**Background**

A crop-spraying contractor treats small and sloping fields that tractors can't enter. It wants its own fleet of electric agricultural spraying quadcopter drones. It flies them daily in season, drives them between fields by van and pays for every repair.

**Goals**

- Carry and spray 10 litres (10 kg) per flight.
- Hover for 10 minutes with a full tank on one battery pack.
- Deliver at least 2.5 litres a minute over a swath of at least 3 m, flying 2 m above the crop.
- Leave no more than 0.3 litres in the tank when pitched by up to 15 degrees.
- One person folds and unfolds the machine by hand, without tools.
- Blades, motors and nozzles can be changed at the field's edge with hand tools.

**Constraints**

- Volume: 300 machines a year for three years.
- Cost: at most 3,000 US dollars each to make, without the battery, with tooling spread over the three years.
- Take-off mass with a full tank: at most 25 kg, the limit of the operator's licence class.
- Ready to fly: within 1.9 m square and 0.7 m high. Folded: within 0.9 m square and 0.7 m high, the space on the van's rack.
- Battery: the contractor's existing pack, 44.4 V, 16 Ah, 4.2 kg, 130 x 160 x 95 mm, on an anti-spark plug rated at 180 A.
- Spray tips: standard flat-fan tips with a 15 mm flange.
- Landing: a fully laden touchdown at 3 g, with some sideways drift, must not bend the frame.
- Environment: outdoors, rain, pesticide mist and a daily rinse with a hose.

The designer's answer:

I budget 15 kg dry, so 25 kg laden. Each rotor then carries 25 x 9.81 / 4 = 61 N in hover. I choose two-bladed 762 mm propellers at 2,500 rpm, with 4,000 rpm as the top speed. Thrust goes with speed squared, so the arms must stand 61 x 2.56 = 157 N.

The rotor axes lie 650 mm from the centre. A plus layout would span 2 x (650 + 381) = 2,062 mm, over the 1.9 m limit. An X layout spans 1,681 mm, leaves 157 mm between neighbouring discs and keeps the nose free for lamps and camera.

**Folding arms past each other and past the legs**

The hinges sit 308 mm out. Folding the arms sideways in facing pairs fails: each is 402 mm long from hinge to lamp lens, and the two on one side would share the 436 mm between their hinges. So they fold down. The hinge pins lean 12 degrees, which swings the nozzles past the legs.

The pin lies 14.4 mm below the arm's axis, so thrust presses the upper joint faces together. At 157 N the hinge sees 157 x 0.342 = 54 N m. Over about 34 mm from pin to upper edge that is 1.6 kN, or 40 MPa in double shear on the hardened 5 mm pin, even without the lock. A fluted sleeve with a 45 x 3 thread locks the joint by hand in 8.5 turns. On the ground it holds up a pod of about 1.6 kg: 5.4 N m over 14.4 mm, or 370 N. An O-ring keeps it from shaking loose.

Carbon tubes and plates would be lighter, but they cost more. I use 6061-T6 tube, 35 x 1.5 mm. At the outer clamp the lever is 424 mm, so full thrust gives 52 MPa against a yield of about 240. Hover bends the arm about 1 mm. A 30 x 1.5 tube would bend 1.6 mm, and its 27 mm bore is too small for the motor's connectors and their loop of lead, which need 29.

**Sixteen kilograms under a thin body**

Two laser-cut 6061 plates, 45 mm apart, grip the arm roots between moulded nylon clamps. Sixteen clamp halves a machine make 4,800 a year, enough for a mould. The bottom plate is 2 mm because it carries tank and legs; the top plate, walls and controller deck are 1.5 mm.

Tank, liquid, pump and battery weigh about 16 kg and hang on four hexagon hangers. Each g of sway puts 39 N x 0.138 m = 5.4 N m on each hanger. One thin plate is weak against that, so each hanger screw passes through both plates and a spacer. The tank's ears sit between rubber pads, with a sleeve that limits the squeeze. The screw and wide washers hold the tank if the rubber fails.

The tank is rotationally moulded HDPE. A blow mould would have only 900 tanks to pay for it. The moulding's shrinkage scatters by about 2 mm, so the pump and tray get 7.5 mm holes under washers. The floor falls at 15 degrees to a sump. Filler neck and outlet are turned from HDPE and welded in. The battery is strapped to a milled tray on the tank, under the body. The legs are bent 22 x 1.2 mm tube in milled, slit sockets.

**Rotors that can be opened at the field's edge**

A geared motor would need a sealed gearbox, so I take direct-drive outrunners at 100 rpm per volt. At 3.1 kW in hover each draws 775 W; at 262 rad/s that is 3.0 N m before losses, against 3.2 lasting. If the 3.1 kW holds, the 6.5 N m peak allows 61 x 6.5 / 3.0 = 132 N, and the top speed caps thrust at the 157 N that the arms are sized for. If hover takes a cautious 5.2 kW, it needs 5.0 N m and the peak allows only 61 x 6.5 / 5.0 = 79 N, a thin reserve for steering; the propellers must then be redrawn, as under endurance below.

I buy the stators, windings and magnet rings and turn the base, bell and shaft. Two sealed 6901 bearings carry the shaft. Thrust goes through the end screw and inner rings to a lip in the base. Weep holes drain base and arm.

The blades are moulded in glass-filled nylon. At 4,000 rpm I estimate a pull of 2.1 kN each. Across the root's eye that is 2,100 / (19.8 x 5.6) = 19 MPa. Notch and lift add to that, and fatigue lowers what the nylon can bear; all this must be worked out, then proved on a spinning blade, before release. Each blade turns on a steel bush clamped between hub and hub plate; a disc spring gives the friction that holds it when folded.

Four screws and a saddle clamp hold each motor to its tube, with a dowel to set it upright. Saddles and controller boxes are sawn from 6063 profiles. Hinges, sleeves and flanges are turned; hubs, controller end caps and straps are milled.

**Liquid to eight tips**

A boom 3 m wide would be another thing to fold and break. Instead each rotor has a drop rod with a twin nozzle below it. The nozzles lean 37 degrees each way, across the line of flight. Eight tips at 0.39 l/min give 3.1 l/min at 3 bar; the bought diaphragm pump is rated at 5 l/min and 3.5 bar. Rods are turned acetal on rubber buffers; nozzle bodies are moulded acetal and the quarter-turn caps moulded polypropylene. A five-way manifold under the nose feeds a 6 mm hose to each arm.

**Wiring, assembly and service**

At 25 kg, hover takes 3,100 / 44.4 = 70 A, about 18 A an arm, through connectors rated at 45 A. The leads run inside the arms and through a 20 mm way in the hinge, with 25 mm of slack for the fold. The speed controllers sit on the arms in finned boxes. There is no main fuse, because a blown one drops the aircraft; the battery plug is the isolator.

Legs, distribution board and flight controller go on the bottom plate first, then the bench-built arms, walls and top plate. Motors, drop rods and nozzles follow, then the tank with its pump and tray, the hoses, propellers and canopy. The canopy is vacuum-formed ASA, which needs only a cheap tool, and comes off with four screws.

**Where it meets the brief and where it doesn't**

- Payload: missed, as the mass below allows only 7.8 litres. The tank's volume is to be tested on the first mouldings; I estimate 11 litres to the brim.
- Take-off mass: missed. Adding up the pieces gives about 17.2 kg dry and 27.2 kg laden. To stay in the class, it may carry only 7.8 litres. Carbon for the 2.3 kg of aluminium plates and tubes would save only about 0.9 kg, at a density of 1.6 against 2.7. With a full tank the hover torque rises to about 3.2 N m before losses, the motors' lasting limit. So 2.2 kg must come off: 0.9 kg by that carbon, at a higher price, and 1.3 kg still to be found, first of all in the four pods, which weigh 6.4 kg together. If only the carbon succeeds, will the contractor accept 7.8 + 0.9 = 8.7 litres a flight?
- Endurance: probably missed, to be tested. Using 80% of the pack gives 568 Wh. Hover power goes with mass to the power 1.5, so 27.2 kg needs 3.5 kW and hovers for 9.7 minutes. A cautious 5.9 kW gives only 5.8, and would overload the motors' lasting torque. At 25 kg the first sum gives 568 / 3,100 x 60 = 11 minutes and the cautious one 6.6, so losing the weight cures this only if the first holds. If it doesn't, the propellers must be redrawn until each lifts its 61 N on 850 W, a quarter of what 568 Wh gives over 10 minutes. An overheated motor drops the machine, so one must first run on a stand at full-tank thrust until its temperature settles; if it overheats, all four need larger stators, which add weight. The model that follows has none of these changes yet, and it can't be released until the weight is settled and the motor and a blade have passed their runs.
- Spray rate: to be tested; the anti-drip valves take 0.7 of the pump's 3.5 bar, so the tips get 2.8 bar at most and give 3.0 l/min, before losses in the hoses. If that falls under 2.5, the tips must be larger. Swath: to be tested, as the downwash shapes it.
- Residue: to be tested; I estimate 0.15 litres at 15 degrees.
- Size ready to fly: met, 1,681 mm square and about 630 mm high, over the blades, against 1,900 and 700.
- Size folded: met, about 0.76 m at its widest and 0.62 m high, against 0.9 and 0.7.
- Folding by hand: met; sleeves and blades need no tool. Nothing latches the folded arms yet; they need a strap, unless the contractor's rack can steady them. Can it?
- Field repairs: met for blades, motors and nozzles, which come off with screws, plugs and threads.
- 3 g landing: to be tested. I expect the bottom plate to yield at about 4 g. Sideways drift is still to be worked out; if it brings that under 3 g, the plate must be thicker.
- Battery and tips: met in size; the stops stand 161 mm apart for the 160 mm pack, and the caps are 17.3 mm inside for the 15 mm flange. The socket is a QS10 for 180 A; the contractor must confirm that its plug is one too.
- Rain, mist and rinsing: to be tested. The motors are open and rely on varnish, sealed bearings and drains. The body's corners are open too, so the distribution board needs a coating, which isn't specified yet.
- Cost: not costed; pieces, assembly and tooling must still be priced against the 3,000 dollars. The rotationally moulded tank and the formed canopy serve it; the carbon that the weight calls for raises it.

Two weak spots remain. The top plate's resistance to buckling allows no larger hatch. With an empty tank the rotors hover at 2,500 x (17.2 / 25)^0.5 = 2,070 rpm, or 35 Hz, right on an arm vibration that I estimate at 35 Hz. So blades must be paired and balanced, and stiffer arms or lighter pods must lift the vibration clear of the whole hover range, which ends at 2,500 rpm or 42 Hz.

design.py (build123d, millimetres) builds the pieces and their assembly, and ends with product, the parts list, where each made piece names the folder of its shop programs. Its other words: bodies: what moves as one, the first standing still; joins: how the copies of a body hold; joints: a tree, each at 0 in the pose drawn; stops: copies that meet at the end of a range; cables: drawn only; order: each copy with the way it comes from, and how far; show: about six seconds of the product at work; carries: the load of its use; yearly: how many are made in a year; spec: the ratings, loads, sizes and flows of such a product; drives: what moves each axis; tools: tool points with their payload; balances: it walks, flies, swims or balances. Part 1 of 4:

FILE: design.py
"""Four-rotor crop-spraying drone, 10 litres. The nose points to -y; arms count anticlockwise from (+x, +y)."""

import math
from functools import cache

from build123d import *


def sin(degrees):
    return math.sin(math.radians(degrees))


def cos(degrees):
    return math.cos(math.radians(degrees))


def tan(degrees):
    return math.tan(math.radians(degrees))


def four(x, y):
    return [(x, y), (-x, y), (-x, -y), (x, -y)]


def flip(point):
    return (-point[0], *point[1:])


def both_sides(half):
    """An outline from its right half."""
    return [*half, *(flip(p) for p in half[::-1] if p[0])]


UP, DOWN = (Align.CENTER, Align.CENTER, Align.MIN), (Align.CENTER, Align.CENTER, Align.MAX)
CLEAR = {3: 3.4, 4: 4.5, 5: 5.5}  # clearance holes, ISO 273 medium
PITCH = {3: 0.5, 4: 0.7, 5: 0.8, 6: 1}
M4_WASHER, M5_WASHER, PUMP_WASHER = (9, 4.3, 0.8), (15, 5.3, 1), (15, 5.3, 2)  # ISO 7089, ISO 7093, DIN 7349

# Layout
ARM_Z, MOTOR_R, HINGE_R = 540, 650, 308
ARM_ANGLES = [45, 135, 225, 315]
ROTOR_ANGLES = [-23, 33.5, -42.5, 44.5]
TUBE_D, TUBE_BORE = 35, 32  # drawn tube 35 x 1.5, the wall

# Body: two plates with the arm roots clamped between them
BOTTOM_T, PLATE_T, BODY_GAP = 2, 1.5, 45  # the bottom plate carries tank and legs; top plate, walls and deck are of the thinner sheet
BOTTOM_Z, FLOOR_Z, CEILING_Z, TOP_Z = ARM_Z - BODY_GAP / 2 - BOTTOM_T, ARM_Z - BODY_GAP / 2, ARM_Z + BODY_GAP / 2, ARM_Z + BODY_GAP / 2 + PLATE_T
PLATE_QUARTER = [(52, 162), (118, 168), (152, 187), (185, 156), (160, 0)]
PLATE_CORNER, RIM_BREAK = 8, 0.3  # hands and leads meet the bottom plate's lower edges
NOSE_TAB = (52, 174)  # width, reach
HATCH, HATCH_CORNER = (170, 150), 45
WALL_X, WALL_Y, WALL_L = 142, 150, 220
TAB_W, TAB_AT, TAB_PLAY, TAB_RELIEF = 20, 46, 0.2, 3
CLAMP_RS, CLAMP_T, CLAMP_W, CLAMP_BOLT, CLAMP_GAP, CLAMP_WALL = (144, 220), 13, 56, 22.5, 0.5, 2.6
CLAMP_SQUEEZE = 0.1  # two halves on a tube stand so much higher than the spacers, until their bolts are drawn
STUB_FROM, KEY_PIN, KEY_HOLE = 134, (4, 8), 4.1  # ISO 2338 dowels key the tubes to the inner clamps and to the motor seats
SPACER_D, END_SPACER = 8, (78, 140)
GROMMET_AT, GROMMET_HOLE = (105, -48), 16
INLET_X, INLET_BODY, INLET_GRIP, INLET_PITCH, INLET_PIN, INLET_PLUG_L = 94, (18, 38, 28), 13.5, 19, 7, 42  # QS10 socket, soldered under the board's tab
TAB_END, TAB_HOLE = 116, (110, 15)
BOARD_AF, BOARD_T, BOARD_HOLE, BOARD_LIFT, DECK_LIFT = 110, 1.6, (17, 44), 10, 20
BOARD_Z = FLOOR_Z + BOARD_LIFT
DECK_Z = BOARD_Z + BOARD_T + DECK_LIFT
DECK, PAD, PAD_AT = (58, 102), (14, 14, 3), (14, 27)
FLIGHT_BOX, RECEIVER, RECEIVER_Y = (44, 72, 16), (46, 30, 12), 100
PORT_PITCH, PORT_Z = 13, DECK_Z + PLATE_T + PAD[2] + 7  # the flight controller's sockets, five a side
OUTLET_R, PUMP_OUTLET_R, HEADER_AT = 42, 45, (-47, 9)  # pins of the XT90 and XT30 sockets; 5 V headers
XT90_PITCH, XT90, XT30 = 10.9, (21, 10.4, 12.3), (10.2, 5.2, 6)  # width, height, length of the socket's body

# Nose bar and hose manifold
NOSE, NOSE_POCKET, NOSE_FRONT = (90, 26, 28), 21, 2.5
LAMP_X, LAMP_D, CAMERA_D, NOSE_SCREWS, NOSE_CHANNEL, NOSE_LEAD = 30, 15, 10, [(15, 8.5), (-15, -8.5)], 6, 10
MANIFOLD_Y, MANIFOLD_D, MANIFOLD_L, MANIFOLD_PITCH, MANIFOLD_REACH, MANIFOLD_SCREW = -167, 13, 56, 13.5, 18, (14, -157)
MANIFOLD_TILT, GUIDE_AT, GUIDE_PAD = 15, (85, -175), (12, 24, 1.2)  # the three ports lean forward from plumb; a guide holds each front hose

# Canopy: z counts from its rim
CANOPY_Z, CANOPY_WALL, CANOPY_DRAFT = 516, 2, 3
CANOPY_PLAN = [(55, -177), (163, -205), (200, -166), (168, 0), (200, 166), (163, 208), (125, 180), (75, 174)]
RIDGE, BROW, SHOULDER, HAUNCH, TAIL = (69, -55, 95), (55, -170, 60), (194, -164, 57), (194, 164, 57), (75, 170, 64)
CHEEK = [(108, -190.7, 0), (55, -168, 60), (162, -202, 30)]
SCOOP_FLOOR, SCOOP_BANK = [(36, 48, 77.5), (60, 170, 55)], 35
CANOPY_CORNER, CANOPY_CREASE, CANOPY_EDGE = 12, 8, 5
WINDOW, ARM_NOTCH, NOTCH_CORNER = (96, 49), (43, 44.5), 3  # width, height
NOTCHES = [(270, 180, WINDOW), *((angle, 262, ARM_NOTCH) for angle in ARM_ANGLES)]  # which way, how far out
ANTENNA_Y, ANTENNA_D, ANTENNA_H, ANTENNA_TAIL, ANTENNA_WALL, ANTENNA_HOLE, ANTENNA_SCREW = -20, 64, 5, 32.5, 1.6, 48, (25.5, 22)
ANTENNA_TAB = (18, 12)  # thumb tab in the middle of the cover's tail
BRACKET_ALONG, BRACKET_Z, BRACKET_W, BRACKET_T, BRACKET_FOOT, BRACKET_DROP = 34, 33, 18, 3, 22, 21
BRACKET_SCREW = (15, 4.5)  # in from the skirt, to each side

# Arm hinge: z runs out along the arm from the joint face, +x points down
BARREL_R, KNUCKLE_R, WAY_R, SOCKET_R = 19.5, 21.2, 10, TUBE_D / 2 + 0.1  # the tubes are bonded in, with 0.1 of epoxy, and pinned by the cross bolts
LOCK_D, LOCK_PITCH, LOCK_FROM, LOCK_TO, LOCK_TRAVEL = 45, 3, -16, -6, 25.5  # stub trapezoidal thread 45 x 3
THREAD_ANGLE, THREAD_TIP, THREAD_ROOTS, THREAD_START = 30, 1.2, (21.25, 22.7), -21  # roots of the male and of the female thread
PIN_X, PIN_D, PIN_L, EAR, TONGUE_W, FORK_W, SIDE_PLAY, EAR_ROOM = 14.4, 5, 24, 6, 11, 24.6, 0.1, 6.25
STOP_X = PIN_X + EAR_ROOM  # folded, this flat on the tongue lies on the slot's floor
FOLD_SKEW = 12  # the pins lean, so that the nozzles swing past the legs
ROOT_END, ROOT_SEAT, ROOT_BOLT = -58, -20, -34
TIP_END, TIP_SEAT, TIP_BOLT, FLANGE_END = 64, 16, 46.3, 12  # run back to this bolt or its nut, the sleeve clears the thread of the folded hinge
EAR_END = [(KNUCKLE_R, 0), (PIN_X + 6.2, 0.6), (PIN_X + 4.3, 4.3), (PIN_X + 1.4, EAR)]  # clears the other half all through the fold
EAR_BORE = [(WAY_R + 4, -13), (WAY_R, -9), (WAY_R, EAR - 2.5), (WAY_R + 2.5, EAR)]  # flared where the leads bend over the ears
ROOT_OUTSIDE = [(BARREL_R - 0.5, ROOT_END), (BARREL_R, ROOT_END + 0.5), (BARREL_R, LOCK_FROM), (KNUCKLE_R, LOCK_FROM), (LOCK_D / 2, LOCK_FROM + 1.3),
                (LOCK_D / 2, LOCK_TO - 1.3), (KNUCKLE_R, LOCK_TO), *EAR_END]
ROOT_INSIDE = [(SOCKET_R + 0.5, ROOT_END), (SOCKET_R, ROOT_END + 0.5), (SOCKET_R, ROOT_SEAT), (EAR_BORE[0][0] + 1, ROOT_SEAT), (EAR_BORE[0][0], ROOT_SEAT + 1), *EAR_BORE]
TIP_OUTSIDE = [*((r, -z) for r, z in EAR_END[::-1]), (KNUCKLE_R, FLANGE_END), (BARREL_R, FLANGE_END), (BARREL_R, TIP_END - 1), (BARREL_R - 1, TIP_END)]
TIP_INSIDE = [*((r, -z) for r, z in EAR_BORE[::-1]), (EAR_BORE[0][0], TIP_SEAT - 1), (EAR_BORE[0][0] + 1, TIP_SEAT), (SOCKET_R, TIP_SEAT), (SOCKET_R, TIP_END - 0.4), (SOCKET_R + 0.4, TIP_END)]
SLEEVE_R, SLEEVE_NECK_R, SLEEVE_END, SLEEVE_BORE_R, SLEEVE_RELIEF = 25.5, 23, 18, 21.4, (22.8, -6, 0)
DRAG_RING, DRAG_GROOVE = (39, 1.5), (20.75, 14, 16)  # an O-ring, squeezed 17%, keeps the sleeve from shaking loose
FLUTES, FLUTE_D, FLUTE_DEPTH, FLUTE_END = 18, 8, 1, 13
SLEEVE_OUTSIDE = [(SLEEVE_R - 1, LOCK_FROM), (SLEEVE_R, LOCK_FROM + 1), (SLEEVE_R, FLUTE_END - 2.5), (SLEEVE_NECK_R, FLUTE_END), (SLEEVE_NECK_R, SLEEVE_END - 0.5), (SLEEVE_NECK_R - 0.5, SLEEVE_END)]
SLEEVE_INSIDE = [(SLEEVE_RELIEF[0], LOCK_FROM), (SLEEVE_BORE_R, LOCK_FROM + 1.4), (SLEEVE_BORE_R, SLEEVE_RELIEF[1]), SLEEVE_RELIEF[:2], SLEEVE_RELIEF[::2], (SLEEVE_BORE_R, SLEEVE_RELIEF[2]),
                 (SLEEVE_BORE_R, FLANGE_END), (BARREL_R + 0.1, FLANGE_END), (BARREL_R + 0.1, DRAG_GROOVE[1]), DRAG_GROOVE[:2], DRAG_GROOVE[::2],
                 (BARREL_R + 0.1, DRAG_GROOVE[2]), (BARREL_R + 0.1, SLEEVE_END)]
STUB_L = HINGE_R + ROOT_SEAT - STUB_FROM

# Motor pod: x runs out along the arm from the motor's axis, z up from the tube's axis
TUBE_TIP, LEAD_XS, LEAD_D, PHASE_X, PHASE_D, PHASE_HATCH = 43, (-128, -72), 13, -33, 11, 16  # holes
PHASE_LOOP, PHASE_STACK, BULLET, BULLET_X = 10.5, 5.6, (5, 13), 2  # the phase leads' spare loop and their 4 mm bullet connectors lie in the tube
ARM_L = MOTOR_R + TUBE_TIP - HINGE_R - TIP_SEAT
SPLIT, MOUNT_FROM, MOUNT_TO, MOUNT_XS, MOUNT_Y, MOUNT_W = 0.5, -42, 38, (-34, 30), 22.5, 27
BASE_Z, PAD_Z = 25, -22
SEAT_HALF = [(MOUNT_W, SPLIT), (MOUNT_W, 8), (18.9, 8), (14.5, 15), (14.5, BASE_Z)]
CLAMP_HALF = [(MOUNT_W, -SPLIT), (MOUNT_W, -8.5), (18.5, -8.5), (14, -15), (14, PAD_Z)]
MOTOR_SCREW, MOTOR_SCREW_Z, MOTOR_SCREW_BORE, SHAFT_ROOM = (20, 9), 21, 8, (20, 4.5)
# Motor 8120, inside: z counts from the underside of its base
BASE_R, RIM, BASE_FLOOR, SHELF_R, SHELF_Z, TOWER_R, TOWER_Z = 48, (46, 7), 2.2, 27, 8, 16, 31
BEARING, BEARING_SEAT = (12, 24, 6), 23.99  # 6901-2RS in a K7 seat, shut in between the tower's lip and the motor seat
BEARING_TOP = TOWER_Z - 1
BASE_OUTSIDE = [(BASE_R - 1.5, 0), (BASE_R, 1.5), (BASE_R, RIM[1]), (SHELF_R, RIM[1]), (SHELF_R, SHELF_Z), (TOWER_R, SHELF_Z), (TOWER_R, TOWER_Z - 0.5), (TOWER_R - 0.5, TOWER_Z)]
BASE_INSIDE = [(BEARING_SEAT / 2 + 0.4, 0), (BEARING_SEAT / 2, 0.4), (BEARING_SEAT / 2, BEARING_TOP), (10.5, BEARING_TOP), (10.5, TOWER_Z)]
STATOR_R, STACK, SLOTS, POLES, AIR_GAP, RING_R, RING_WALL, RING_H = 40.5, 20, 36, 42, 0.5, 47, 2.5, 21
BELL_R, BELL_LIP, BELL_UNDER, BELL_EDGE, BOSS_R, BOSS_Z = 48.5, 26, 32, 34, 17, 38
BELL_OUTSIDE = [(BELL_R, BELL_LIP), (BELL_R, BELL_EDGE - 1.5), (BELL_R - 1.5, BELL_EDGE), (BOSS_R, BELL_EDGE + 1), (BOSS_R, BOSS_Z)]
BELL_INSIDE = [(RING_R + 0.35, BELL_LIP), (RING_R + 0.05, BELL_LIP + 0.3), (RING_R + 0.05, SHELF_Z + RING_H), (RING_R - RING_WALL, SHELF_Z + RING_H), (RING_R - RING_WALL, BELL_UNDER),
               (BEARING[0] / 2 - 0.015, BELL_UNDER), (BEARING[0] / 2 - 0.015, BOSS_Z - 0.6), (BEARING[0] / 2 + 0.6, BOSS_Z)]
SHAFT_HEAD_R, SHAFT_TOP, SHAFT_FOOT, SHAFT_TAP = 7.5, BOSS_Z + 3, 0.3, 13
SHAFT_OUTSIDE = [(BEARING[0] / 2 - 0.5, SHAFT_FOOT), (BEARING[0] / 2, SHAFT_FOOT + 0.5), (BEARING[0] / 2, BOSS_Z), (SHAFT_HEAD_R, BOSS_Z), (SHAFT_HEAD_R, SHAFT_TOP - 0.5), (SHAFT_HEAD_R - 0.5, SHAFT_TOP)]
SPACER_L, OUTER_SPACER, INNER_SPACER = BEARING_TOP - 2 * BEARING[2], (23.9, 21), (15, 12.1)

# Propeller
PIVOT_R, HUB_T, HUB_END_D, HUB_WAIST, HUB_SCREW, HUB_SCREW_SINK, HUB_BLEND = 31, 9, 25, 13, (7.5, 9.8), 3, 6
ROOT_T, ROOT_R, HUB_PLATE_T, HUB_WEB_T, HUB_EYE, HUB_BOSS_D, PIVOT_SCREW, BUSH_D, BUSH_BORE = 5.6, 15, 5.5, 4, 6, 22, 6, 10, 6.1
PIVOT_WASHER, PIVOT_SHIM = (20, 10.5, 2), (22, 10.2, 0.5)  # nylon under the root, stainless over it
DISC, DISC_FREE, DISC_FITTED = (20, 10.2, 0.5), 1.15, 0.8  # DIN 2093 C 20: 220 N on the root, 0.8 N m to fold a blade
HUB_Z = BASE_Z + BOSS_Z
BLADE_Z = HUB_Z + HUB_T + PIVOT_WASHER[2] + ROOT_T / 2
BUSH_L = PIVOT_WASHER[2] + ROOT_T + PIVOT_SHIM[2] + DISC_FITTED  # the pivot screw clamps plate, bush and hub, metal on metal
HUB_PLATE_Z = HUB_Z + HUB_T + BUSH_L
# out from the pivot, leading edge, trailing edge, rise, pitch angle, thickness, camber
BLADE_ROWS = [(3, 12, -12, 0, 0, 5, 0), (15, 14, -18, 0, 3, 5.3, 0), (30, 16, -25, 0, 12, 5.3, 0.4), (50, 20, -32, 0.3, 19, 5.2, 1.2), (78, 26, -38, 0.8, 21, 4.9, 2.2),
              (108, 28, -37, 1.4, 18.5, 4.6, 2.4), (150, 26, -30, 2.2, 14, 4.2, 2.1), (190, 24, -25, 3, 11.5, 3.8, 1.8), (235, 21.5, -21, 4, 9.5, 3.3, 1.5),
              (280, 19, -19, 5, 8.2, 2.9, 1.3), (314, 17, -16.5, 5.7, 7.4, 2.5, 1.1), (336, 13, -13, 6.2, 7, 2.2, 0.8), (350, 9, -7, 6.5, 6.7, 1.8, 0.4)]
AIRFOIL = [(0, 0), (0.05, 0.5), (0.15, 0.86), (0.3, 1), (0.5, 0.9), (0.75, 0.55), (1, 0)]  # share of the chord, share of the thickness
BLADE_EDGE, BLADE_FOLD = 1, (-100, 140)

# Speed controller's box
BOX_FROM, BOX_L, CAP_T, CAP_EAR, CAP_SCREW_Y, PORT, PORT_TAP = -142, 84, 7, 26, 22.5, (14.3, 28), 9
BOX_FLOOR, BOX_ROOF, BOX_WALL, BOX_W, FINS, FIN = TUBE_D / 2 + 0.1, 40, 1.6, 18, 9, (1.3, 3, 3.3)  # fin: width, height, pitch
BOX_OUTSIDE = [(5, BOX_FLOOR), (11.5, 13.6), (13, 13.6), (BOX_W, 19), (BOX_W, BOX_ROOF - 3), (BOX_W - 3, BOX_ROOF)]
BOX_PAD, BOX_RIB, BOX_RIB_ZS = 28, (1, 1.6), (23, 34)  # plain length of the roof at the inner end; ribs along each side: depth, height
BOX_INSIDE = [(5.5, BOX_FLOOR + BOX_WALL), (12.2, 15.4), (BOX_W - BOX_WALL, 19.8), (BOX_W - BOX_WALL, PORT[1] - 3), (11.4, PORT[1] - 3), (11.4, PORT[1] + 3),
              (BOX_W - BOX_WALL, PORT[1] + 3), (BOX_W - BOX_WALL, BOX_ROOF - 3.7), (BOX_W - 3.7, BOX_ROOF - BOX_WALL)]
CAP_HALF = [(CAP_EAR, SPLIT), (CAP_EAR, 8), (BOX_W + 0.5, 8), (BOX_W + 0.5, BOX_ROOF - 1), (BOX_W - 3.5, BOX_ROOF + FIN[1])]
STRAP_R, STRAP_EAR = 20, 6
LENS_R, LENS_L, LENS_SPIGOT, LENS_WALL, LENS_FLUTES = 17.5, 17, 8, 2.5, 14
# Weep holes let water out of the motor base's floor, and out of tube and clamp beside the lens, which is lowest when the arm is folded
BASE_WEEP, BASE_WEEP_D, WEEP_D = (26, 26), 8, 6
WEEP_X = TUBE_TIP - LENS_SPIGOT - WEEP_D / 2

# Drop rod and twin nozzle: z as in the pod
FLANGE_R, FLANGE_T, FLANGE_SCREW, BUFFER_D, BUFFER_H, BUFFER_STUD = 18, 3, 10, 20, 15, 10
FLANGE_POCKET, FLANGE_FLOOR = 14, 3  # the nut in it clamps the buffer once the elbow faces the body
BUFFER_Z = PAD_Z - 11
FLANGE_OUTSIDE = [(BUFFER_D / 2 - 0.5, BUFFER_Z - PAD_Z), (BUFFER_D / 2, BUFFER_Z - PAD_Z + 0.5), (BUFFER_D / 2, -FLANGE_T), (FLANGE_R - 0.5, -FLANGE_T), (FLANGE_R, 0.5 - FLANGE_T), (FLANGE_R, 0)]
HEAD_Z, HEAD_L, HEAD_R, HEAD_PORT, HEAD_FLAT = BUFFER_Z - BUFFER_H, 42, 10, 20, 8.5
ROD_D, ROD_BORE, ROD_L, FORK_Z, NOZZLE_LEAN = 16, 8, 115, -177, 37
# The nozzle body screws on the rod, M16 x 1.5, and a lock nut sets it across the line of flight; an O-ring on the rod's nose seals, squeezed 17%
ROD_PITCH, ROD_THREAD, ROD_NOSE, ROD_SEAL, ROD_GROOVE, ROD_NUT = 1.5, 18, (13.3, 12), (11, 1.5), (11, 3, 5.1), (22, 5)  # groove: diameter, from and to above the tip
ROD_OUTSIDE = [(r, z - ROD_L) for r, z in ((ROD_NOSE[0] / 2 - 0.5, 0), (ROD_NOSE[0] / 2, 0.8), (ROD_NOSE[0] / 2, ROD_NOSE[1]), (ROD_D / 2 - 1, ROD_NOSE[1]), (ROD_D / 2, ROD_NOSE[1] + 1))]
ROD_OUTSIDE += [(ROD_D / 2, -HEAD_L - 1), (HEAD_R, 1 - HEAD_L), (HEAD_R, -0.5), (HEAD_R - 0.5, 0)]
STEM_TOP, STEM_TAP, STEM_CORE_R, STEM_FOOT, STEM_COLLAR = 36, 12, 9.2, -13, (11.2, 24)  # up from the fork; collar: radius, where it starts
STEM_RIBS, STEM_RIB_T = [(14.5, 0), (14, 6), (13, 12), (11.5, 17.5)], 2.4  # radius, height
STEM_INSIDE = [(5.9, -9), (6.2, 12), (6.75, 13), (6.75, STEM_TOP - STEM_TAP - 3.5), ((ROD_D - ROD_PITCH) / 2, STEM_TOP - STEM_TAP - 2.5), ((ROD_D - ROD_PITCH) / 2, STEM_TOP)]
SPOUT_R, SPOUT_L, SPOUT_BORE, LUG_AT, LUG = 8.5, 34.3, 10.6, 24.5, (3.6, 3, 11)  # lug: width, thickness, reach
NOZZLE_CAP_AT, NOZZLE_CAP_L, NOZZLE_CAP_R, NOZZLE_CAP_FLOOR, WING, TIP_HOLE = 21, 20.5, (13, 11.6), 2, (14.8, 9), 10.4
CAP_RAMP = [(LUG[0] / 2 + 0.1, 0), (LUG[0] / 2 + 0.7, 0.2), (8.5, -0.8), (LUG[2] + 0.5, -0.8)]  # the lug's seat, detent and ramp
TIP_GASKET, GASKET_GAP, VALVE_RIM, TIP_RIM = (17, 10, 1.5), 1.2, 0.8, 2  # one gasket each side of the valve's rim, squeezed 20%
TIP_FLATS, TIP_SLOT = 8, 8.3  # the cap's slot takes the tip by its flats, so that the slit lies across the line of flight when the cap is locked
VALVE_AT = SPOUT_L + GASKET_GAP
ELBOW_STUB, ELBOW_REACH, ELBOW_RISE = 11, 25, 45
HOSE_D, COLLAR_SLEEVE, CLIP_Z, TIE_R, TIE = 6, (8.4, 4), -128, 374, (2.5, 1)  # tie: width, thickness

# Landing gear
LEG_D, LEG_WALL, LEG_BEND, LEG_LEAN, TRACK = 22, 1.2, 55, 13.4, 566
LEG_TOP_Z, LEG_TOP_Y, LEG_FOOT_Y, LEG_END_Y = 488, 172, 236, 74
LEG_H = (LEG_TOP_Z - LEG_D / 2) / cos(LEG_LEAN)
LEG_TOP_X = TRACK / 2 - LEG_H * sin(LEG_LEAN)
SOCKET_Y, SOCKET_L, SOCKET_RING, SOCKET_BORE, SOCKET_FLANGE, SOCKET_XS, SOCKET_SCREW, SOCKET_SLIT = 90, 30, 15, 22.2, 7, (133, 152), 10, 6.4
LEG_SCREW = 7  # a cross screw so far to each side of a socket's middle
LEG_HOLES = [end * (SOCKET_Y + side * LEG_SCREW) for end in (1, -1) for side in (1, -1)]

# Tank: z counts from its bottom
TANK_Z, TANK_WALL, TANK_EDGE, TANK_WAIST, WING_Z, DECK_TOP, DECK_X, SLOPE_Y, SLOPE = 268, 2.8, 10, 77, 117, 132, 122, -112, 15
TANK_PLAN = [(-50, -228), (50, -228), (120, -206), (170, -152), (170, 104), (140, 134), (-140, 134)]
TANK_TUCK = [85, 82, 76, 60, 45, 30]  # how far the bottom lies inside each side
FUNNEL_YS, FUNNEL_X, FUNNEL, FUNNEL_SIDE, SUMP_Z = (-143, 104), 110, 15, 23, -26  # the floor falls to a sump, and drains at 15 degrees of pitch either way
NECK_Y, NECK_Z, NECK_D, NECK_H, NECK_HOLE, NOSE_R = -190, 122, 94, 18, 88, 54
NECK_PITCH, NECK_TIP, NECK_ROOTS, NECK_THREAD, NECK_START, FILLER_BORE_R = 5, 2.1, (45, 47.3), 12, -4, 45.3  # trapezoidal 94 x 5: two turns take the cap off
NECK_OUTSIDE = [(NECK_HOLE / 2 - 0.1, -TANK_WALL), (NECK_HOLE / 2 - 0.1, 0), (NECK_D / 2, 0), (NECK_D / 2, NECK_THREAD - 1.5), (NECK_ROOTS[0] - 0.1, NECK_THREAD),
                (NECK_ROOTS[0] - 0.1, NECK_H - 0.3), (NECK_ROOTS[0] - 0.4, NECK_H)]
STRAINER_RIM = (42.3, 1)  # sunk in the neck, so that the gasket seals on the neck itself
NECK_INSIDE = [(41, -TANK_WALL), (41, NECK_H - STRAINER_RIM[1]), (STRAINER_RIM[0] + 0.2, NECK_H - STRAINER_RIM[1]), (STRAINER_RIM[0] + 0.2, NECK_H)]
FILLER_R, FILLER_WALL, FILLER_FROM, FILLER_RIBS, VENT_AT, VENT_HOLE = 50, 2.5, 2, 36, (20, -16), 8
FILLER_GASKET, FILLER_GAP, GASKET_SEAT, GASKET_SEAT_R = (90.8, 82, 3), 2, 1, 45  # closed-cell EPDM, wedged in the cap and squeezed by a third
FILLER_TOP = NECK_H + FILLER_GAP + FILLER_WALL
FILLER_RELIEF = (NECK_ROOTS[1] + 0.1, NECK_THREAD - 1, NECK_H + FILLER_GAP - GASKET_SEAT)
INSERT, INSERT_DEPTH = (6, 10), 11.5  # M5 inserts are heat-set in blind bosses, so that the wall stays closed
WIDE_HOLE, TRAY_WASHER, TRAY_WASHER_ROOM = 7.5, (14, 5.3, 3), 17  # tray and pump have wide holes under their washers, as the tank's shrinkage scatters by 2 mm
# The tank rests by four moulded ears on rubber pads and wide washers, each screwed through a sleeve into its hanger
HANGER, HANGER_FLATS, HANGER_TAP = (151, 62), 10, 16
HANGER_SPACER = (12, 5.3)  # each hanger is screwed through both plates and a spacer, so that the two take the tank's sway together
TANK_EAR_T, TANK_EAR_SLOT, TANK_EAR_EDGE, TANK_NOTCH, TANK_NOTCH_CORNER = 15, 11, 4, (18, 18), 5  # notch: inboard of the hanger, to each side
HANGER_WASHER, HANGER_PAD, HANGER_SLEEVE = (25, 5.3, 1.5), (25, 10, 3), (10, 5.3, 20)  # the sleeve sets the pads' squeeze, 17%
SLEEVE_Z = TANK_Z + WING_Z - (TANK_EAR_T + HANGER_SLEEVE[2]) / 2
HANGER_Z = SLEEVE_Z + HANGER_SLEEVE[2] + HANGER_WASHER[2]
HANGER_L = BOTTOM_Z - HANGER_Z
METER_Y, METER_TURN, SPARE_INSERTS = -98, 25, [(95, -41), (86, -70), (44, -120), (78, -148)]
TRAY, TRAY_Y, TRAY_CELL, TRAY_RIB, TRAY_POCKET, TRAY_SCREWS = (148, 248, 4), 14, (32, 32), 2, 3, (45, (-18, 108))
TRAY_OPENING = (106, 100, 12)  # under the battery: width, length, corner
STRAP_YS, STRAP_W, STRAP_T, STRAP_CHANNEL = (12, 78), 20, 2, (24, 4)  # the straps slide through channels in the tank's deck
TRAY_Z = TANK_Z + DECK_TOP
BATTERY, BATTERY_Y, BATTERY_MAT = (130, 160, 95), 45, 2
BATTERY_STOP, STOP_SCREW, STOP_PLAY = (80, 8, 8), 28, 0.5  # a bar before and behind the pack
PUMP_AHEAD, PUMP_DROP, PUMP_L, PUMP_R, PUMP_FEET, PUMP_FOOT_T, PUMP_PORT = 20, 39, 123, 25, (32.5, (42, 96)), 4, 14  # it hangs under the floor's front slope
PUMP_BARB, BARB_L, BARB_GRIP, WATERWAY = 40, 10, 0.5, 4.5  # reach from the pump's axis; a barb is larger than its hose's bore by the grip
OUTLET_HOSE, SUCTION_HOSE, RISER_HOSE = (8, 6), (13, 10), (HOSE_D, 4)  # outside, bore; for the pump's 6.5 and 10.5 mm barbs
REDUCER_X, FOOT_T, METER_D, METER_L, METER_PORT, METER_REACH = 142, 3, 33, 28, 10, 28
METER_BODY, COUPLING_BODY = Location((-22, 0, 19), (120, 0, 0)), Location((15, 0, 12), (90, 0, 0))  # from the screw in each one's foot; z points along hoses and leads
DRAIN_AT, DRAIN_HOLE, DRAIN_TURN, FLOAT_AT, FLOAT_HOLE = (-22, -20), 25, 20, (24, -20), 20
G14, G14_PITCH, G12, G12_PITCH = 13.16, 1.337, 20.96, 1.814  # G1/4 and G1/2, ISO 228
DRAIN_OUTSIDE = [(14, -12), (15, -11), (15, -3), (20, -3), (20, 0), (DRAIN_HOLE / 2 - 0.1, 0), (DRAIN_HOLE / 2 - 0.1, 2.3), (DRAIN_HOLE / 2 - 0.6, 2.8)]
THIMBLE, THIMBLE_THREAD, THIMBLE_HEAD = (16, 42), 12, (27, 6)  # the outlet strainer unscrews from below, with the elbow swivelling in it
DRAIN_GASKET, DRAIN_GAP, ELBOW_DROP, ELBOW_BARB = (27, 21, 1.5), 1.2, 15, 26
FLOAT_PLUG, FLOAT_SEAL_BORE = 16.8, 16  # squeezes the seal's wall 20%
PUSH_FIT, PLUG_FIT = 0.2, 0.04  # how much push-in fittings and plugs grip


# ---------------------------------------------------------------- sketches and planes that several pieces use


def lathe_section(outside, inside=None):
    """Half section about z, from the outer and the inner line, both with z rising."""
    inside = inside or [(0, outside[0][1]), (0, outside[-1][1])]
    with BuildSketch(Plane.XZ, mode=Mode.PRIVATE) as section:
        Polygon(*outside, *inside[::-1], align=None)
    return section.sketch


def facet(a, b, c, inside=(0, 0, 0)):
    """The plane through three points, facing away from inside."""
    a, b, c = map(Vector, (a, b, c))
    normal = (b - a).cross(c - a).normalized()
    return Plane(a, z_dir=-normal if normal.dot(Vector(inside) - a) > 0 else normal)


def mirrored(planes):
    return [*planes, *(Plane(flip(tuple(p.origin)), z_dir=flip(tuple(p.z_dir))) for p in planes if abs(p.z_dir.X) > 1e-6)]


def faceted(planes, radius, inset=0):
    """All that lies behind the planes, with every edge rounded; inset gives the inner face of a wall."""
    with BuildPart(mode=Mode.PRIVATE) as block:
        Box(700, 700, 400)
        for plane in planes:
            split(bisect_by=plane.offset(-radius), keep=Keep.BOTTOM)
        offset(amount=radius - inset, kind=Kind.ARC)
    return block.part


def thread_grooves(root, crest, start, pitch=LOCK_PITCH, tip=THREAD_TIP, turns=6):
    """The turns of a trapezoidal thread's groove, right-handed."""
    mouth = tip + 2 * abs(crest - root) * tan(THREAD_ANGLE / 2)
    with BuildPart(mode=Mode.PRIVATE) as turn:
        with BuildLine() as path:
            Helix(pitch, pitch, root)
        with BuildSketch(Plane.XZ):
            Polygon((root, -tip / 2), (crest, -mouth / 2), (crest, mouth / 2), (root, tip / 2), align=None)
        sweep(path=path.line, is_frenet=True)
    return [Pos(0, 0, start + n * pitch) * Rot(0, 0, 90) * turn.part for n in range(turns)]


def ring(outer, inner, height):
    with BuildPart() as part:
        with BuildSketch():
            Circle(outer / 2)
            Circle(inner / 2, mode=Mode.SUBTRACT)
        extrude(amount=height)
    return part.part


ROOF_SLOPE = math.degrees(math.atan2(RIDGE[2] - TAIL[2], TAIL[1] - RIDGE[1]))
ANTENNA = Location((0, ANTENNA_Y, RIDGE[2] - (ANTENNA_Y - RIDGE[1]) * tan(ROOF_SLOPE)), (-ROOF_SLOPE, 0, 0))
NECK = Location((0, NECK_Y, NECK_Z), (SLOPE, 0, 0))
FLANK = math.degrees(math.atan2(CANOPY_PLAN[4][0] - CANOPY_PLAN[3][0], CANOPY_PLAN[4][1]))  # how the skirt turns out from the waist
# Each bracket's origin lies on the inside of the skirt, level with the top plate's underside, with +x pointing out.
BRACKETS = [Rot(0, 0, side) * Pos(CANOPY_PLAN[3][0], 0, CEILING_Z) * Rot(0, 0, -way * FLANK) * Pos(-CANOPY_WALL - (CEILING_Z - CANOPY_Z) * tan(CANOPY_DRAFT), way * BRACKET_ALONG, 0)
            for side in (0, 180) for way in (1, -1)]
BRACKET_HOLE = Rot(0, 90 - CANOPY_DRAFT, 0) * Pos(CEILING_Z - CANOPY_Z - BRACKET_Z, 0, 0)
CLAMP_BOLTS = [(r * cos(a) - y * sin(a), r * sin(a) + y * cos(a)) for a in ARM_ANGLES for r in CLAMP_RS for y in (-CLAMP_BOLT, CLAMP_BOLT)]
SOCKET_SCREWS = [[p for y in (SOCKET_Y - SOCKET_SCREW, SOCKET_Y + SOCKET_SCREW) for p in four(x, y)] for x in SOCKET_XS]
SPACERS = [*SOCKET_SCREWS[0], *four(*END_SPACER)]
BRACKET_SCREWS = [tuple((place * Pos(-BRACKET_SCREW[0], y)).position)[:2] for place in BRACKETS for y in (-BRACKET_SCREW[1], BRACKET_SCREW[1])]
BOARD_HOLES = [*four(*BOARD_HOLE), TAB_HOLE, (TAB_HOLE[0], -TAB_HOLE[1])]
MANIFOLD_SCREWS = [MANIFOLD_SCREW, flip(MANIFOLD_SCREW)]
TRAY_HOLES = [(x, y) for y in TRAY_SCREWS[1] for x in (TRAY_SCREWS[0], -TRAY_SCREWS[0])]
STOP_YS = [BATTERY_Y + side * ((BATTERY[1] + BATTERY_STOP[1]) / 2 + STOP_PLAY) for side in (-1, 1)]
STOP_HOLES = [(x, y) for y in STOP_YS for x in (STOP_SCREW, -STOP_SCREW)]
FRONT_SLOPE = Location((0, FUNNEL_YS[0], 0), (-FUNNEL, 0, 0))
PUMP_HOLES = [(x, y) for y in PUMP_FEET[1] for x in (PUMP_FEET[0], -PUMP_FEET[0])]
INSERTS = [*(Pos(x, METER_Y, WING_Z) for x in (HANGER[0], -HANGER[0])), *(Pos(x, y, DECK_TOP) for x, y in TRAY_HOLES),
           *(Location((side * x, y, DECK_TOP - max(SLOPE_Y - y, 0) * tan(SLOPE)), (SLOPE * (y < SLOPE_Y), 0, 0)) for x, y in SPARE_INSERTS for side in (1, -1)),
           *(FRONT_SLOPE * Location((x, y - PUMP_AHEAD, 0), (180, 0, 0)) for x, y in PUMP_HOLES)]
SPOUTS = [Rot(0, 0, side) * Rot(0, 180 - NOZZLE_LEAN, 0) for side in (0, 180)]
BOTTOM_HOLES = {CLEAR[3]: [*BOARD_HOLES, *MANIFOLD_SCREWS], CLEAR[4]: [*CLAMP_BOLTS, *SPACERS, *SOCKET_SCREWS[1]], CLEAR[5]: four(*HANGER)}
TOP_HOLES = {CLEAR[3]: BRACKET_SCREWS, CLEAR[4]: [*CLAMP_BOLTS, *SPACERS], CLEAR[5]: four(*HANGER)}


# ---------------------------------------------------------------- body


def plate_outline(nose_tab):
    with BuildSketch(mode=Mode.PRIVATE) as outline:
        Polygon(*both_sides([*((x, -y) for x, y in PLATE_QUARTER[:-1]), *PLATE_QUARTER[::-1]]), align=None)
        if nose_tab:
            Rectangle(*NOSE_TAB, align=(Align.CENTER, Align.MAX))
        fillet(outline.vertices(), PLATE_CORNER - 3 * nose_tab)
        with Locations(*four(WALL_X, TAB_AT)):
            SlotCenterToCenter(TAB_W, PLATE_T + TAB_PLAY, rotation=90, mode=Mode.SUBTRACT)
        with Locations(*four(TAB_AT, WALL_Y)):
            SlotCenterToCenter(TAB_W, PLATE_T + TAB_PLAY, mode=Mode.SUBTRACT)
    return outline.sketch


def make_bottom_plate():
    with BuildPart() as plate:
        extrude(plate_outline(True), BOTTOM_T)
        with Locations(GROMMET_AT, flip(GROMMET_AT)):
            Hole(GROMMET_HOLE / 2)
        with BuildSketch():
            with Locations((INLET_X, 0)):
                RectangleRounded(INLET_BODY[0] + 0.6, INLET_BODY[1] + 0.6, 4.3)
        extrude(amount=BOTTOM_T, mode=Mode.SUBTRACT)
        chamfer(plate.faces().sort_by(Axis.Z)[0].edges(), RIM_BREAK)
        for d, places in BOTTOM_HOLES.items():
            with Locations(*places):
                Hole(d / 2)
    return plate.part


def make_top_plate():
    with BuildPart() as plate:
        extrude(plate_outline(False), PLATE_T)
        for d, places in TOP_HOLES.items():
            with Locations(*places):
                Hole(d / 2)
        with BuildSketch():
            RectangleRounded(*HATCH, HATCH_CORNER)
        extrude(amount=PLATE_T, mode=Mode.SUBTRACT)
    return plate.part


def make_side_wall():
    with BuildPart() as wall:
        with BuildSketch():
            Rectangle(WALL_L, BODY_GAP)
            with Locations((TAB_AT, 0), (-TAB_AT, 0)):
                Rectangle(TAB_W, BODY_GAP + 2 * PLATE_T - 0.4)
            with Locations(*(p for side in (1, -1) for p in four(TAB_AT + side * (TAB_W + TAB_RELIEF) / 2, BODY_GAP / 2))):
                Circle(TAB_RELIEF / 2, mode=Mode.SUBTRACT)
        extrude(amount=PLATE_T)
    return wall.part


def make_nose_wall():
    with BuildPart() as wall:
        add(make_side_wall())
        with Locations(*NOSE_SCREWS):
            Hole(CLEAR[3] / 2)
        Hole(NOSE_LEAD / 2)
    return wall.part


def make_controller_deck():
    with BuildPart() as deck:
        with BuildSketch():
            RectangleRounded(*DECK, 8)
            RectangleRounded(DECK[0] - 20, 30, 6, mode=Mode.SUBTRACT)
        extrude(amount=PLATE_T)
        with Locations(*four(*BOARD_HOLE)):
            Hole(CLEAR[3] / 2)
    return deck.part


def make_distribution_board():
    with BuildPart() as board:
        with BuildSketch():
            RegularPolygon(BOARD_AF / 2, 8, major_radius=False, rotation=22.5)
            Rectangle(TAB_END, BOARD_AF * tan(22.5), align=(Align.MIN, Align.CENTER))
        extrude(amount=BOARD_T)
        with Locations(*BOARD_HOLES):
            Hole(1.6)
        with Locations((INLET_X, INLET_PITCH / 2), (INLET_X, -INLET_PITCH / 2)):
            Hole(INLET_PIN / 2 + 0.1)
        with PolarLocations(OUTLET_R, 4, ARM_ANGLES[0]):
            with GridLocations(0, XT90_PITCH, 1, 2):
                Hole(1.9)
        with Locations((2.5, -PUMP_OUTLET_R), (-2.5, -PUMP_OUTLET_R)):
            Hole(0.95)
    return board.part


def make_tube_clamp():
    """One half; it stands on z = 0 and the tube runs along x."""
    height = (BODY_GAP - CLAMP_GAP) / 2
    with BuildPart() as clamp:
        with BuildSketch():
            RectangleRounded(CLAMP_T, CLAMP_W, 4)
        extrude(amount=height, taper=1)
        with BuildPart(mode=Mode.SUBTRACT):  # cored from the plate's side
            with BuildSketch():
                with Locations((0, 12.6), (0, -12.6)):
                    RectangleRounded(CLAMP_T - 2 * CLAMP_WALL, 9.8, 1.5)
            extrude(amount=height - 6, taper=1)
            with Locations((0, 0, BODY_GAP / 2)):
                Cylinder(TUBE_D / 2 + CLAMP_WALL, CLAMP_T, rotation=(0, 90, 0), mode=Mode.SUBTRACT)
        with Locations((0, 0, (BODY_GAP + CLAMP_SQUEEZE) / 2)):
            Cylinder(TUBE_D / 2, 2 * CLAMP_T, rotation=(0, 90, 0), mode=Mode.SUBTRACT)
        Hole(KEY_PIN[0] / 2 - 0.025)
        with Locations((0, CLAMP_BOLT), (0, -CLAMP_BOLT)):
            Cone(CLEAR[4] / 2 + 0.25, CLEAR[4] / 2, height, align=UP, mode=Mode.SUBTRACT)
    return clamp.part


def make_nose_bar():
    with BuildPart() as bar:
        with BuildSketch():
            SlotOverall(*NOSE[:2])
        extrude(amount=NOSE[2])
        with BuildSketch():
            with GridLocations(LAMP_X, 0, 3, 1):
                Circle(NOSE_POCKET / 2)
        extrude(amount=NOSE[2] - NOSE_FRONT, mode=Mode.SUBTRACT)
        Box(2 * LAMP_X, NOSE_CHANNEL + 1, NOSE_CHANNEL, align=UP, mode=Mode.SUBTRACT)
        with GridLocations(2 * LAMP_X, 0, 2, 1):
            Hole(LAMP_D / 2)
        Hole(CAMERA_D / 2)
        with Locations(*NOSE_SCREWS):
            Cylinder(1.5, 8, align=UP, mode=Mode.SUBTRACT)
    return bar.part


@cache
def canopy_skin(inset):
    """The canopy as a solid; with inset, the room inside it."""
    roof = mirrored([facet(RIDGE, flip(RIDGE), BROW), facet(RIDGE, flip(RIDGE), TAIL), facet(RIDGE, BROW, SHOULDER), facet(RIDGE, SHOULDER, HAUNCH), facet(RIDGE, HAUNCH, TAIL)])
    ahead, above = (0, -300, 30), (0, 120, 120)
    cheeks = mirrored([facet(*CHEEK, ahead), facet(CHEEK[1], flip(CHEEK[1]), (*CANOPY_PLAN[0], -5), ahead)])
    front, back = SCOOP_FLOOR
    scoop = mirrored([facet(front, flip(front), back, above), facet(front, flip(front), (0, front[1] - 10, front[2] + 10 * tan(SCOOP_BANK)), above),
                      facet(front, back, (back[0] + 10, back[1], back[2] + 10 * tan(SCOOP_BANK)), above)])
    with BuildPart(mode=Mode.PRIVATE) as skin:
        with BuildSketch() as plan:
            Polygon(*both_sides(CANOPY_PLAN), align=None)
            fillet(plan.vertices(), CANOPY_CORNER)
            if inset:
                offset(amount=-inset)
        extrude(amount=RIDGE[2] + 10, taper=CANOPY_DRAFT)
        add(faceted(roof, CANOPY_CREASE, inset), mode=Mode.INTERSECT)
        add(faceted(cheeks, CANOPY_CORNER, -inset), mode=Mode.SUBTRACT)
        eaves = [e for f in skin.faces() if 0 < f.normal_at().Z < 0.3 for e in f.edges() if e.bounding_box().min.Z > ARM_NOTCH[1] - 3]
        fillet(eaves, CANOPY_EDGE - inset)
        add(faceted(scoop, CANOPY_EDGE, -inset), mode=Mode.SUBTRACT)
    return skin.part


def make_canopy():
    with BuildPart() as canopy:
        add(canopy_skin(0))
        add(canopy_skin(CANOPY_WALL), mode=Mode.SUBTRACT)
        for angle, reach, (width, height) in NOTCHES:
            with BuildSketch(Plane(Rot(0, 0, angle) * Plane.YZ.offset(reach).location)):
                RectangleRounded(width, 2 * height, NOTCH_CORNER)
            extrude(amount=-30, mode=Mode.SUBTRACT)
        with Locations((0, ANTENNA_Y)):
            Hole(ANTENNA_HOLE / 2)
        with Locations(*(ANTENNA * Pos(*p) for p in (ANTENNA_SCREW, flip(ANTENNA_SCREW))), *(Pos(0, 0, -CANOPY_Z) * b * BRACKET_HOLE for b in BRACKETS)):
            Cylinder(CLEAR[3] / 2, 10, mode=Mode.SUBTRACT)
    return canopy.part


def make_canopy_bracket():
    with BuildPart() as bracket:
        with BuildSketch(Plane.XZ) as side:
            toe = (BRACKET_DROP * sin(CANOPY_DRAFT), -BRACKET_DROP * cos(CANOPY_DRAFT))
            knee = (-BRACKET_T * tan(45 - CANOPY_DRAFT / 2), -BRACKET_T)
            Polygon((-BRACKET_FOOT, 0), (-BRACKET_FOOT, -BRACKET_T), knee, (toe[0] - BRACKET_T * cos(CANOPY_DRAFT), toe[1] - BRACKET_T * sin(CANOPY_DRAFT)), toe, (0, 0), align=None)
            fillet(side.vertices().sort_by_distance((0, 0))[0], 2 * BRACKET_T)
            fillet(side.vertices().sort_by_distance(knee)[0], BRACKET_T)
        extrude(amount=BRACKET_W / 2, both=True)
        with Locations(*((-BRACKET_SCREW[0], y) for y in (BRACKET_SCREW[1], -BRACKET_SCREW[1])), BRACKET_HOLE):
            Cylinder(1.5, 3 * BRACKET_T, mode=Mode.SUBTRACT)
    return bracket.part


def make_antenna_cover():
    with BuildPart() as cover:
        with BuildSketch():
            Circle(ANTENNA_D / 2)
            with Locations((0, ANTENNA_TAIL / 2)):
                RectangleRounded(ANTENNA_D - 2, ANTENNA_TAIL, 4)
            with Locations((0, ANTENNA_TAIL)):
                RectangleRounded(*ANTENNA_TAB, 5)
        extrude(amount=ANTENNA_H)
        chamfer(cover.faces().sort_by(Axis.Z)[-1].edges(), 1)
        Cylinder(ANTENNA_HOLE / 2, ANTENNA_H - ANTENNA_WALL, align=UP, mode=Mode.SUBTRACT)
        with Locations((*ANTENNA_SCREW, ANTENNA_H), (*flip(ANTENNA_SCREW), ANTENNA_H)):
            CounterBoreHole(CLEAR[3] / 2, 3.2, 2)
    return cover.part

# ---------------------------------------------------------------- arms


def make_stub_tube():
    with BuildPart() as tube:
        add(ring(TUBE_D, TUBE_BORE, STUB_L))
        with Locations(Pos(0, 0, HINGE_R + ROOT_BOLT - STUB_FROM) * Rot(0, 0, FOLD_SKEW) * Rot(90, 0, 0)):
            Cylinder(1.55, 2 * TUBE_D, mode=Mode.SUBTRACT)
        with Locations(Location((0, 0, CLAMP_RS[0] - STUB_FROM), (0, 90, 0))):
            Cylinder(KEY_HOLE / 2, 2 * TUBE_D, mode=Mode.SUBTRACT)
    return tube.part


def make_mirrored_stub_tube():
    return mirror(make_stub_tube(), Plane.XZ)


ARM_HOLES = [(MOTOR_R + x - HINGE_R - TIP_SEAT, d) for x, d in ((LEAD_XS[0], LEAD_D), (LEAD_XS[1], LEAD_D), (PHASE_X, PHASE_HATCH), (MOUNT_XS[1], KEY_HOLE))]
ARM_WEEP_Z = MOTOR_R + WEEP_X - HINGE_R - TIP_SEAT


def make_anticlockwise_arm_tube():
    with BuildPart() as tube:
        add(ring(TUBE_D, TUBE_BORE, ARM_L))
        with Locations(Pos(0, 0, TIP_BOLT - TIP_SEAT) * Rot(0, 0, FOLD_SKEW) * Rot(90, 0, 0)):
            Cylinder(1.55, 2 * TUBE_D, mode=Mode.SUBTRACT)
        for z, d in ARM_HOLES:
            with Locations(Location((0, 0, z), (0, -90, 0))):
                Cylinder(d / 2, TUBE_D, align=UP, mode=Mode.SUBTRACT)
        with Locations(Location((0, 0, ARM_WEEP_Z), (0, 90, 0))):
            Cylinder(WEEP_D / 2, TUBE_D, align=UP, mode=Mode.SUBTRACT)
    return tube.part


def make_clockwise_arm_tube():
    return mirror(make_anticlockwise_arm_tube(), Plane.XZ)


def make_inner_hinge_half():
    with BuildPart() as half:
        revolve(lathe_section(ROOT_OUTSIDE, ROOT_INSIDE), Axis.Z)
        for groove in thread_grooves(THREAD_ROOTS[0], LOCK_D / 2 + 0.3, THREAD_START):
            add(groove, mode=Mode.SUBTRACT)
        with BuildSketch():  # the joint face, round the fork
            Circle(LOCK_D / 2)
            with Locations((PIN_X - EAR, 0)):
                Rectangle(LOCK_D, FORK_W, align=(Align.MIN, Align.CENTER), mode=Mode.SUBTRACT)
        extrude(amount=EAR, mode=Mode.SUBTRACT)
        with BuildSketch(Plane.XY.offset(-EAR_ROOM)):  # slot for the tongue, flats for the pin's drill
            Rectangle(LOCK_D, TONGUE_W + 2 * SIDE_PLAY, align=(Align.MIN, Align.CENTER))
            with Locations((PIN_X - EAR + 10, FORK_W / 2 + 10), (PIN_X - EAR + 10, -FORK_W / 2 - 10)):
                RectangleRounded(20, 20, 2.2)
        extrude(amount=EAR_ROOM + EAR, mode=Mode.SUBTRACT)
        with Locations(Location((PIN_X, 0, 0), (90, 0, 0))):
            Cylinder(PIN_D / 2 - 0.01, LOCK_D, mode=Mode.SUBTRACT)
        with Locations(Location((0, 0, ROOT_BOLT), (90, 0, 0))):
            Cylinder(1.55, LOCK_D, mode=Mode.SUBTRACT)
    return half.part


def make_outer_hinge_half():
    with BuildPart() as half:
        revolve(lathe_section(TIP_OUTSIDE, TIP_INSIDE), Axis.Z)
        with BuildSketch():  # the joint face, round the tongue
            Circle(LOCK_D / 2)
            with Locations((PIN_X - EAR, 0)):
                Rectangle(LOCK_D, TONGUE_W, align=(Align.MIN, Align.CENTER), mode=Mode.SUBTRACT)
        extrude(amount=-EAR, mode=Mode.SUBTRACT)
        with BuildSketch():  # room for the fork to swing
            with Locations((PIN_X - 1.5 * EAR + 10, TONGUE_W / 2 + 10), (PIN_X - 1.5 * EAR + 10, -TONGUE_W / 2 - 10)):
                Rectangle(20, 20)
        extrude(amount=EAR_ROOM, mode=Mode.SUBTRACT)
        with Locations((STOP_X, 0)):
            Box(EAR, LOCK_D, 2 * FLANGE_END + 1, align=(Align.MIN, Align.CENTER, Align.CENTER), mode=Mode.SUBTRACT)
        with Locations(Location((PIN_X, 0, 0), (90, 0, 0))):
            Cylinder(PIN_D / 2 + 0.025, LOCK_D, mode=Mode.SUBTRACT)
        with Locations(Location((0, 0, TIP_BOLT), (90, 0, 0))):
            Cylinder(1.55, LOCK_D, mode=Mode.SUBTRACT)
    return half.part


def make_lock_sleeve():
    with BuildPart() as sleeve:
        revolve(lathe_section(SLEEVE_OUTSIDE, SLEEVE_INSIDE), Axis.Z)
        for groove in thread_grooves(THREAD_ROOTS[1], SLEEVE_BORE_R - 0.3, THREAD_START + LOCK_PITCH / 2):
            add(groove, mode=Mode.SUBTRACT)
        with PolarLocations(SLEEVE_R - FLUTE_DEPTH + FLUTE_D / 2, FLUTES):
            Cylinder(FLUTE_D / 2, 4 * SLEEVE_END, mode=Mode.SUBTRACT)
    return sleeve.part


def saddle(half):
    """Section of half a tube clamp, across x."""
    with BuildSketch(Plane.YZ, mode=Mode.PRIVATE) as section:
        Polygon(*both_sides(half), align=None)
        Circle(TUBE_D / 2, mode=Mode.SUBTRACT)
    return section.sketch


MOUNT_SCREWS = [(x, y) for x in MOUNT_XS for y in (MOUNT_Y, -MOUNT_Y)]


def make_motor_seat():
    with BuildPart() as seat:
        extrude(Pos(MOUNT_FROM, 0, 0) * saddle(SEAT_HALF), MOUNT_TO - MOUNT_FROM, dir=(1, 0, 0))
        with Locations(*MOUNT_SCREWS):
            Hole(2)
        with Locations(*four(*MOTOR_SCREW)):
            Hole(CLEAR[4] / 2)
            Cylinder(MOTOR_SCREW_BORE / 2, MOTOR_SCREW_Z, align=UP, mode=Mode.SUBTRACT)
        with Locations((PHASE_X, 0)):
            Hole(PHASE_D / 2)
        with Locations((MOUNT_XS[1], 0)):
            Hole(KEY_PIN[0] / 2 - 0.01)
        with Locations((0, 0, BASE_Z)):
            Cylinder(SHAFT_ROOM[0] / 2, SHAFT_ROOM[1], align=DOWN, mode=Mode.SUBTRACT)
    return seat.part


def make_motor_clamp():
    with BuildPart() as clamp:
        extrude(Pos(MOUNT_FROM, 0, 0) * saddle(CLAMP_HALF), MOUNT_TO - MOUNT_FROM, dir=(1, 0, 0))
        with Locations(*MOUNT_SCREWS):
            Hole(CLEAR[4] / 2)
        with Locations(*four(FLANGE_SCREW, FLANGE_SCREW)):
            Hole(1.5)
        with Locations((WEEP_X, 0)):
            Hole(WEEP_D / 2)
    return clamp.part


def make_motor_base():
    with BuildPart() as base:
        revolve(lathe_section(BASE_OUTSIDE, BASE_INSIDE), Axis.Z)
        with BuildSketch(Plane.XY.offset(BASE_FLOOR)):  # room for the windings
            Circle(RIM[0])
            Circle(SHELF_R, mode=Mode.SUBTRACT)
        extrude(amount=SHELF_Z, mode=Mode.SUBTRACT)
        with Locations(*four(*MOTOR_SCREW)):
            Hole(2)
        with Locations((PHASE_X, 0)):
            Hole(PHASE_D / 2)
        with Locations(*four(*BASE_WEEP)):
            Hole(BASE_WEEP_D / 2)
    return base.part


def make_motor_bell():
    with BuildPart() as bell:
        revolve(lathe_section(BELL_OUTSIDE, BELL_INSIDE), Axis.Z)
        with Locations(*four(*HUB_SCREW)):
            Hole(1.5)
    return bell.part


def make_motor_shaft():
    with BuildPart() as shaft:
        revolve(lathe_section(SHAFT_OUTSIDE), Axis.Z)
        Cylinder(2.5, SHAFT_FOOT + SHAFT_TAP, align=UP, mode=Mode.SUBTRACT)
    return shaft.part


def make_outer_bearing_spacer():
    return ring(*OUTER_SPACER, SPACER_L)


def make_inner_bearing_spacer():
    return ring(*INNER_SPACER, SPACER_L)


def make_shim_ring():
    return ring(*INNER_SPACER, BELL_UNDER - BEARING_TOP)


def hub_outline(middle):
    with BuildSketch(mode=Mode.PRIVATE) as outline:
        Rectangle(2 * PIVOT_R, HUB_WAIST)
        with GridLocations(2 * PIVOT_R, 0, 2, 1):
            Circle(HUB_END_D / 2)
        if middle:
            Rectangle(2 * PIVOT_R, HUB_END_D)
            Circle(middle)
        fillet([v for v in outline.vertices() if abs(v.X) < PIVOT_R - 1], HUB_BLEND)
    return outline.sketch


def make_propeller_hub():
    with BuildPart() as hub:
        extrude(hub_outline(BOSS_R), HUB_T)
        Hole(SHAFT_HEAD_R + 0.05)
        with Locations(*((x, y, HUB_T) for x, y in four(*HUB_SCREW))):
            CounterBoreHole(CLEAR[3] / 2, 3, HUB_SCREW_SINK)
        with GridLocations(2 * PIVOT_R, 0, 2, 1):
            Hole(PIVOT_SCREW / 2)
    return hub.part


def make_hub_plate():
    with BuildPart() as plate:
        extrude(hub_outline(0), HUB_WEB_T)
        with GridLocations(2 * PIVOT_R, 0, 2, 1):
            Cylinder(HUB_BOSS_D / 2, HUB_PLATE_T, align=UP)
        with GridLocations(2 * HUB_EYE, 0, 3, 1):
            Hole(HUB_EYE / 2)
        with Locations((PIVOT_R, 0, HUB_PLATE_T), (-PIVOT_R, 0, HUB_PLATE_T)):
            CounterSinkHole(PIVOT_SCREW / 2 + 0.15, 1.12 * PIVOT_SCREW, counter_sink_angle=90)
    return plate.part


def make_pivot_bush():
    return ring(BUSH_D, BUSH_BORE, BUSH_L)


def blade_line(row, side):
    """Points across the blade from the leading edge: its back (1), its face (-1) or its camber line (0)."""
    x, lead, trail, rise, angle, thick, camber = row
    points = []
    for u, share in AIRFOIL:
        y = lead + u * (trail - lead)
        points.append((x, y, rise + y * tan(angle) + 4 * camber * u * (1 - u) + side * (BLADE_EDGE + (thick - BLADE_EDGE) * share) / 2))
    return points


def blade_curve(row, side):
    return Edge.make_spline([Vector(p) for p in blade_line(row, side)], parameters=[math.sqrt(u + 0.05) for u, _ in AIRFOIL])


def blade_section(row):
    back, face = blade_curve(row, 1), blade_curve(row, -1)
    return Face(Wire([back, Edge.make_line(back @ 1, face @ 1), face, Edge.make_line(face @ 0, back @ 0)]))


@cache
def make_anticlockwise_blade():
    sections = [blade_section(row) for row in BLADE_ROWS]
    with BuildPart() as blade:
        loft(sections)
        with BuildSketch():
            Circle(ROOT_R)
        extrude(amount=ROOT_T / 2, both=True, taper=1)
        Hole(BUSH_D / 2 + 0.1)
    return blade.part


def make_clockwise_blade():
    return mirror(make_anticlockwise_blade(), Plane.XZ)


def box_section():
    with BuildSketch(Plane.YZ, mode=Mode.PRIVATE) as section:
        Polygon(*both_sides(BOX_OUTSIDE), align=None)
        Polygon(*both_sides(BOX_INSIDE), align=None, mode=Mode.SUBTRACT)
        with Locations((0, BOX_ROOF + FIN[1] / 2)):
            with GridLocations(FIN[2], 0, FINS, 1):
                Rectangle(*FIN[:2])
        with Locations(*((side * (BOX_W + BOX_RIB[0] / 2), z) for side in (1, -1) for z in BOX_RIB_ZS)):
            Rectangle(*BOX_RIB)
    return section.sketch


def make_controller_housing():
    with BuildPart() as housing:
        extrude(box_section(), BOX_L, dir=(1, 0, 0))
        with Locations((0, 0, BOX_ROOF)):
            Box(2 * BOX_PAD, 2 * BOX_W, FIN[1], align=UP, mode=Mode.SUBTRACT)
        with Locations(*(Location((x, y, PORT[1]), (0, 90, 0)) for x in (0, BOX_L) for y in (PORT[0], -PORT[0]))):
            Cylinder(1.5, 2 * PORT_TAP, mode=Mode.SUBTRACT)
        with Locations(*((x - BOX_FROM, 0) for x in LEAD_XS)):
            Cylinder(LEAD_D / 2, PORT[1] - 5, align=UP, mode=Mode.SUBTRACT)
    return housing.part


def make_controller_cap():
    """Lies flat: x runs across the tube, y up, and the outer face is on top."""
    with BuildPart() as cap:
        with BuildSketch() as outline:
            Polygon(*both_sides(CAP_HALF), align=None)
            fillet(outline.vertices().filter_by_position(Axis.Y, 7, 9).filter_by_position(Axis.X, -20, 20), 2.2)
            Circle(TUBE_D / 2, mode=Mode.SUBTRACT)
        extrude(amount=CAP_T)
        with BuildSketch(Plane.XY.offset(CAP_T)):
            with Locations((0, PORT[1] + 2)):
                RectangleRounded(18, 18, 3)
        extrude(amount=-4, mode=Mode.SUBTRACT)
        with Locations((*PORT, CAP_T), (*flip(PORT), CAP_T)):
            CounterBoreHole(CLEAR[3] / 2, 3.1, 2)
        with Locations(*(Location((x, 0, CAP_T / 2), (90, 0, 0)) for x in (CAP_SCREW_Y, -CAP_SCREW_Y))):
            Cylinder(1.5, 20, mode=Mode.SUBTRACT)
    return cap.part
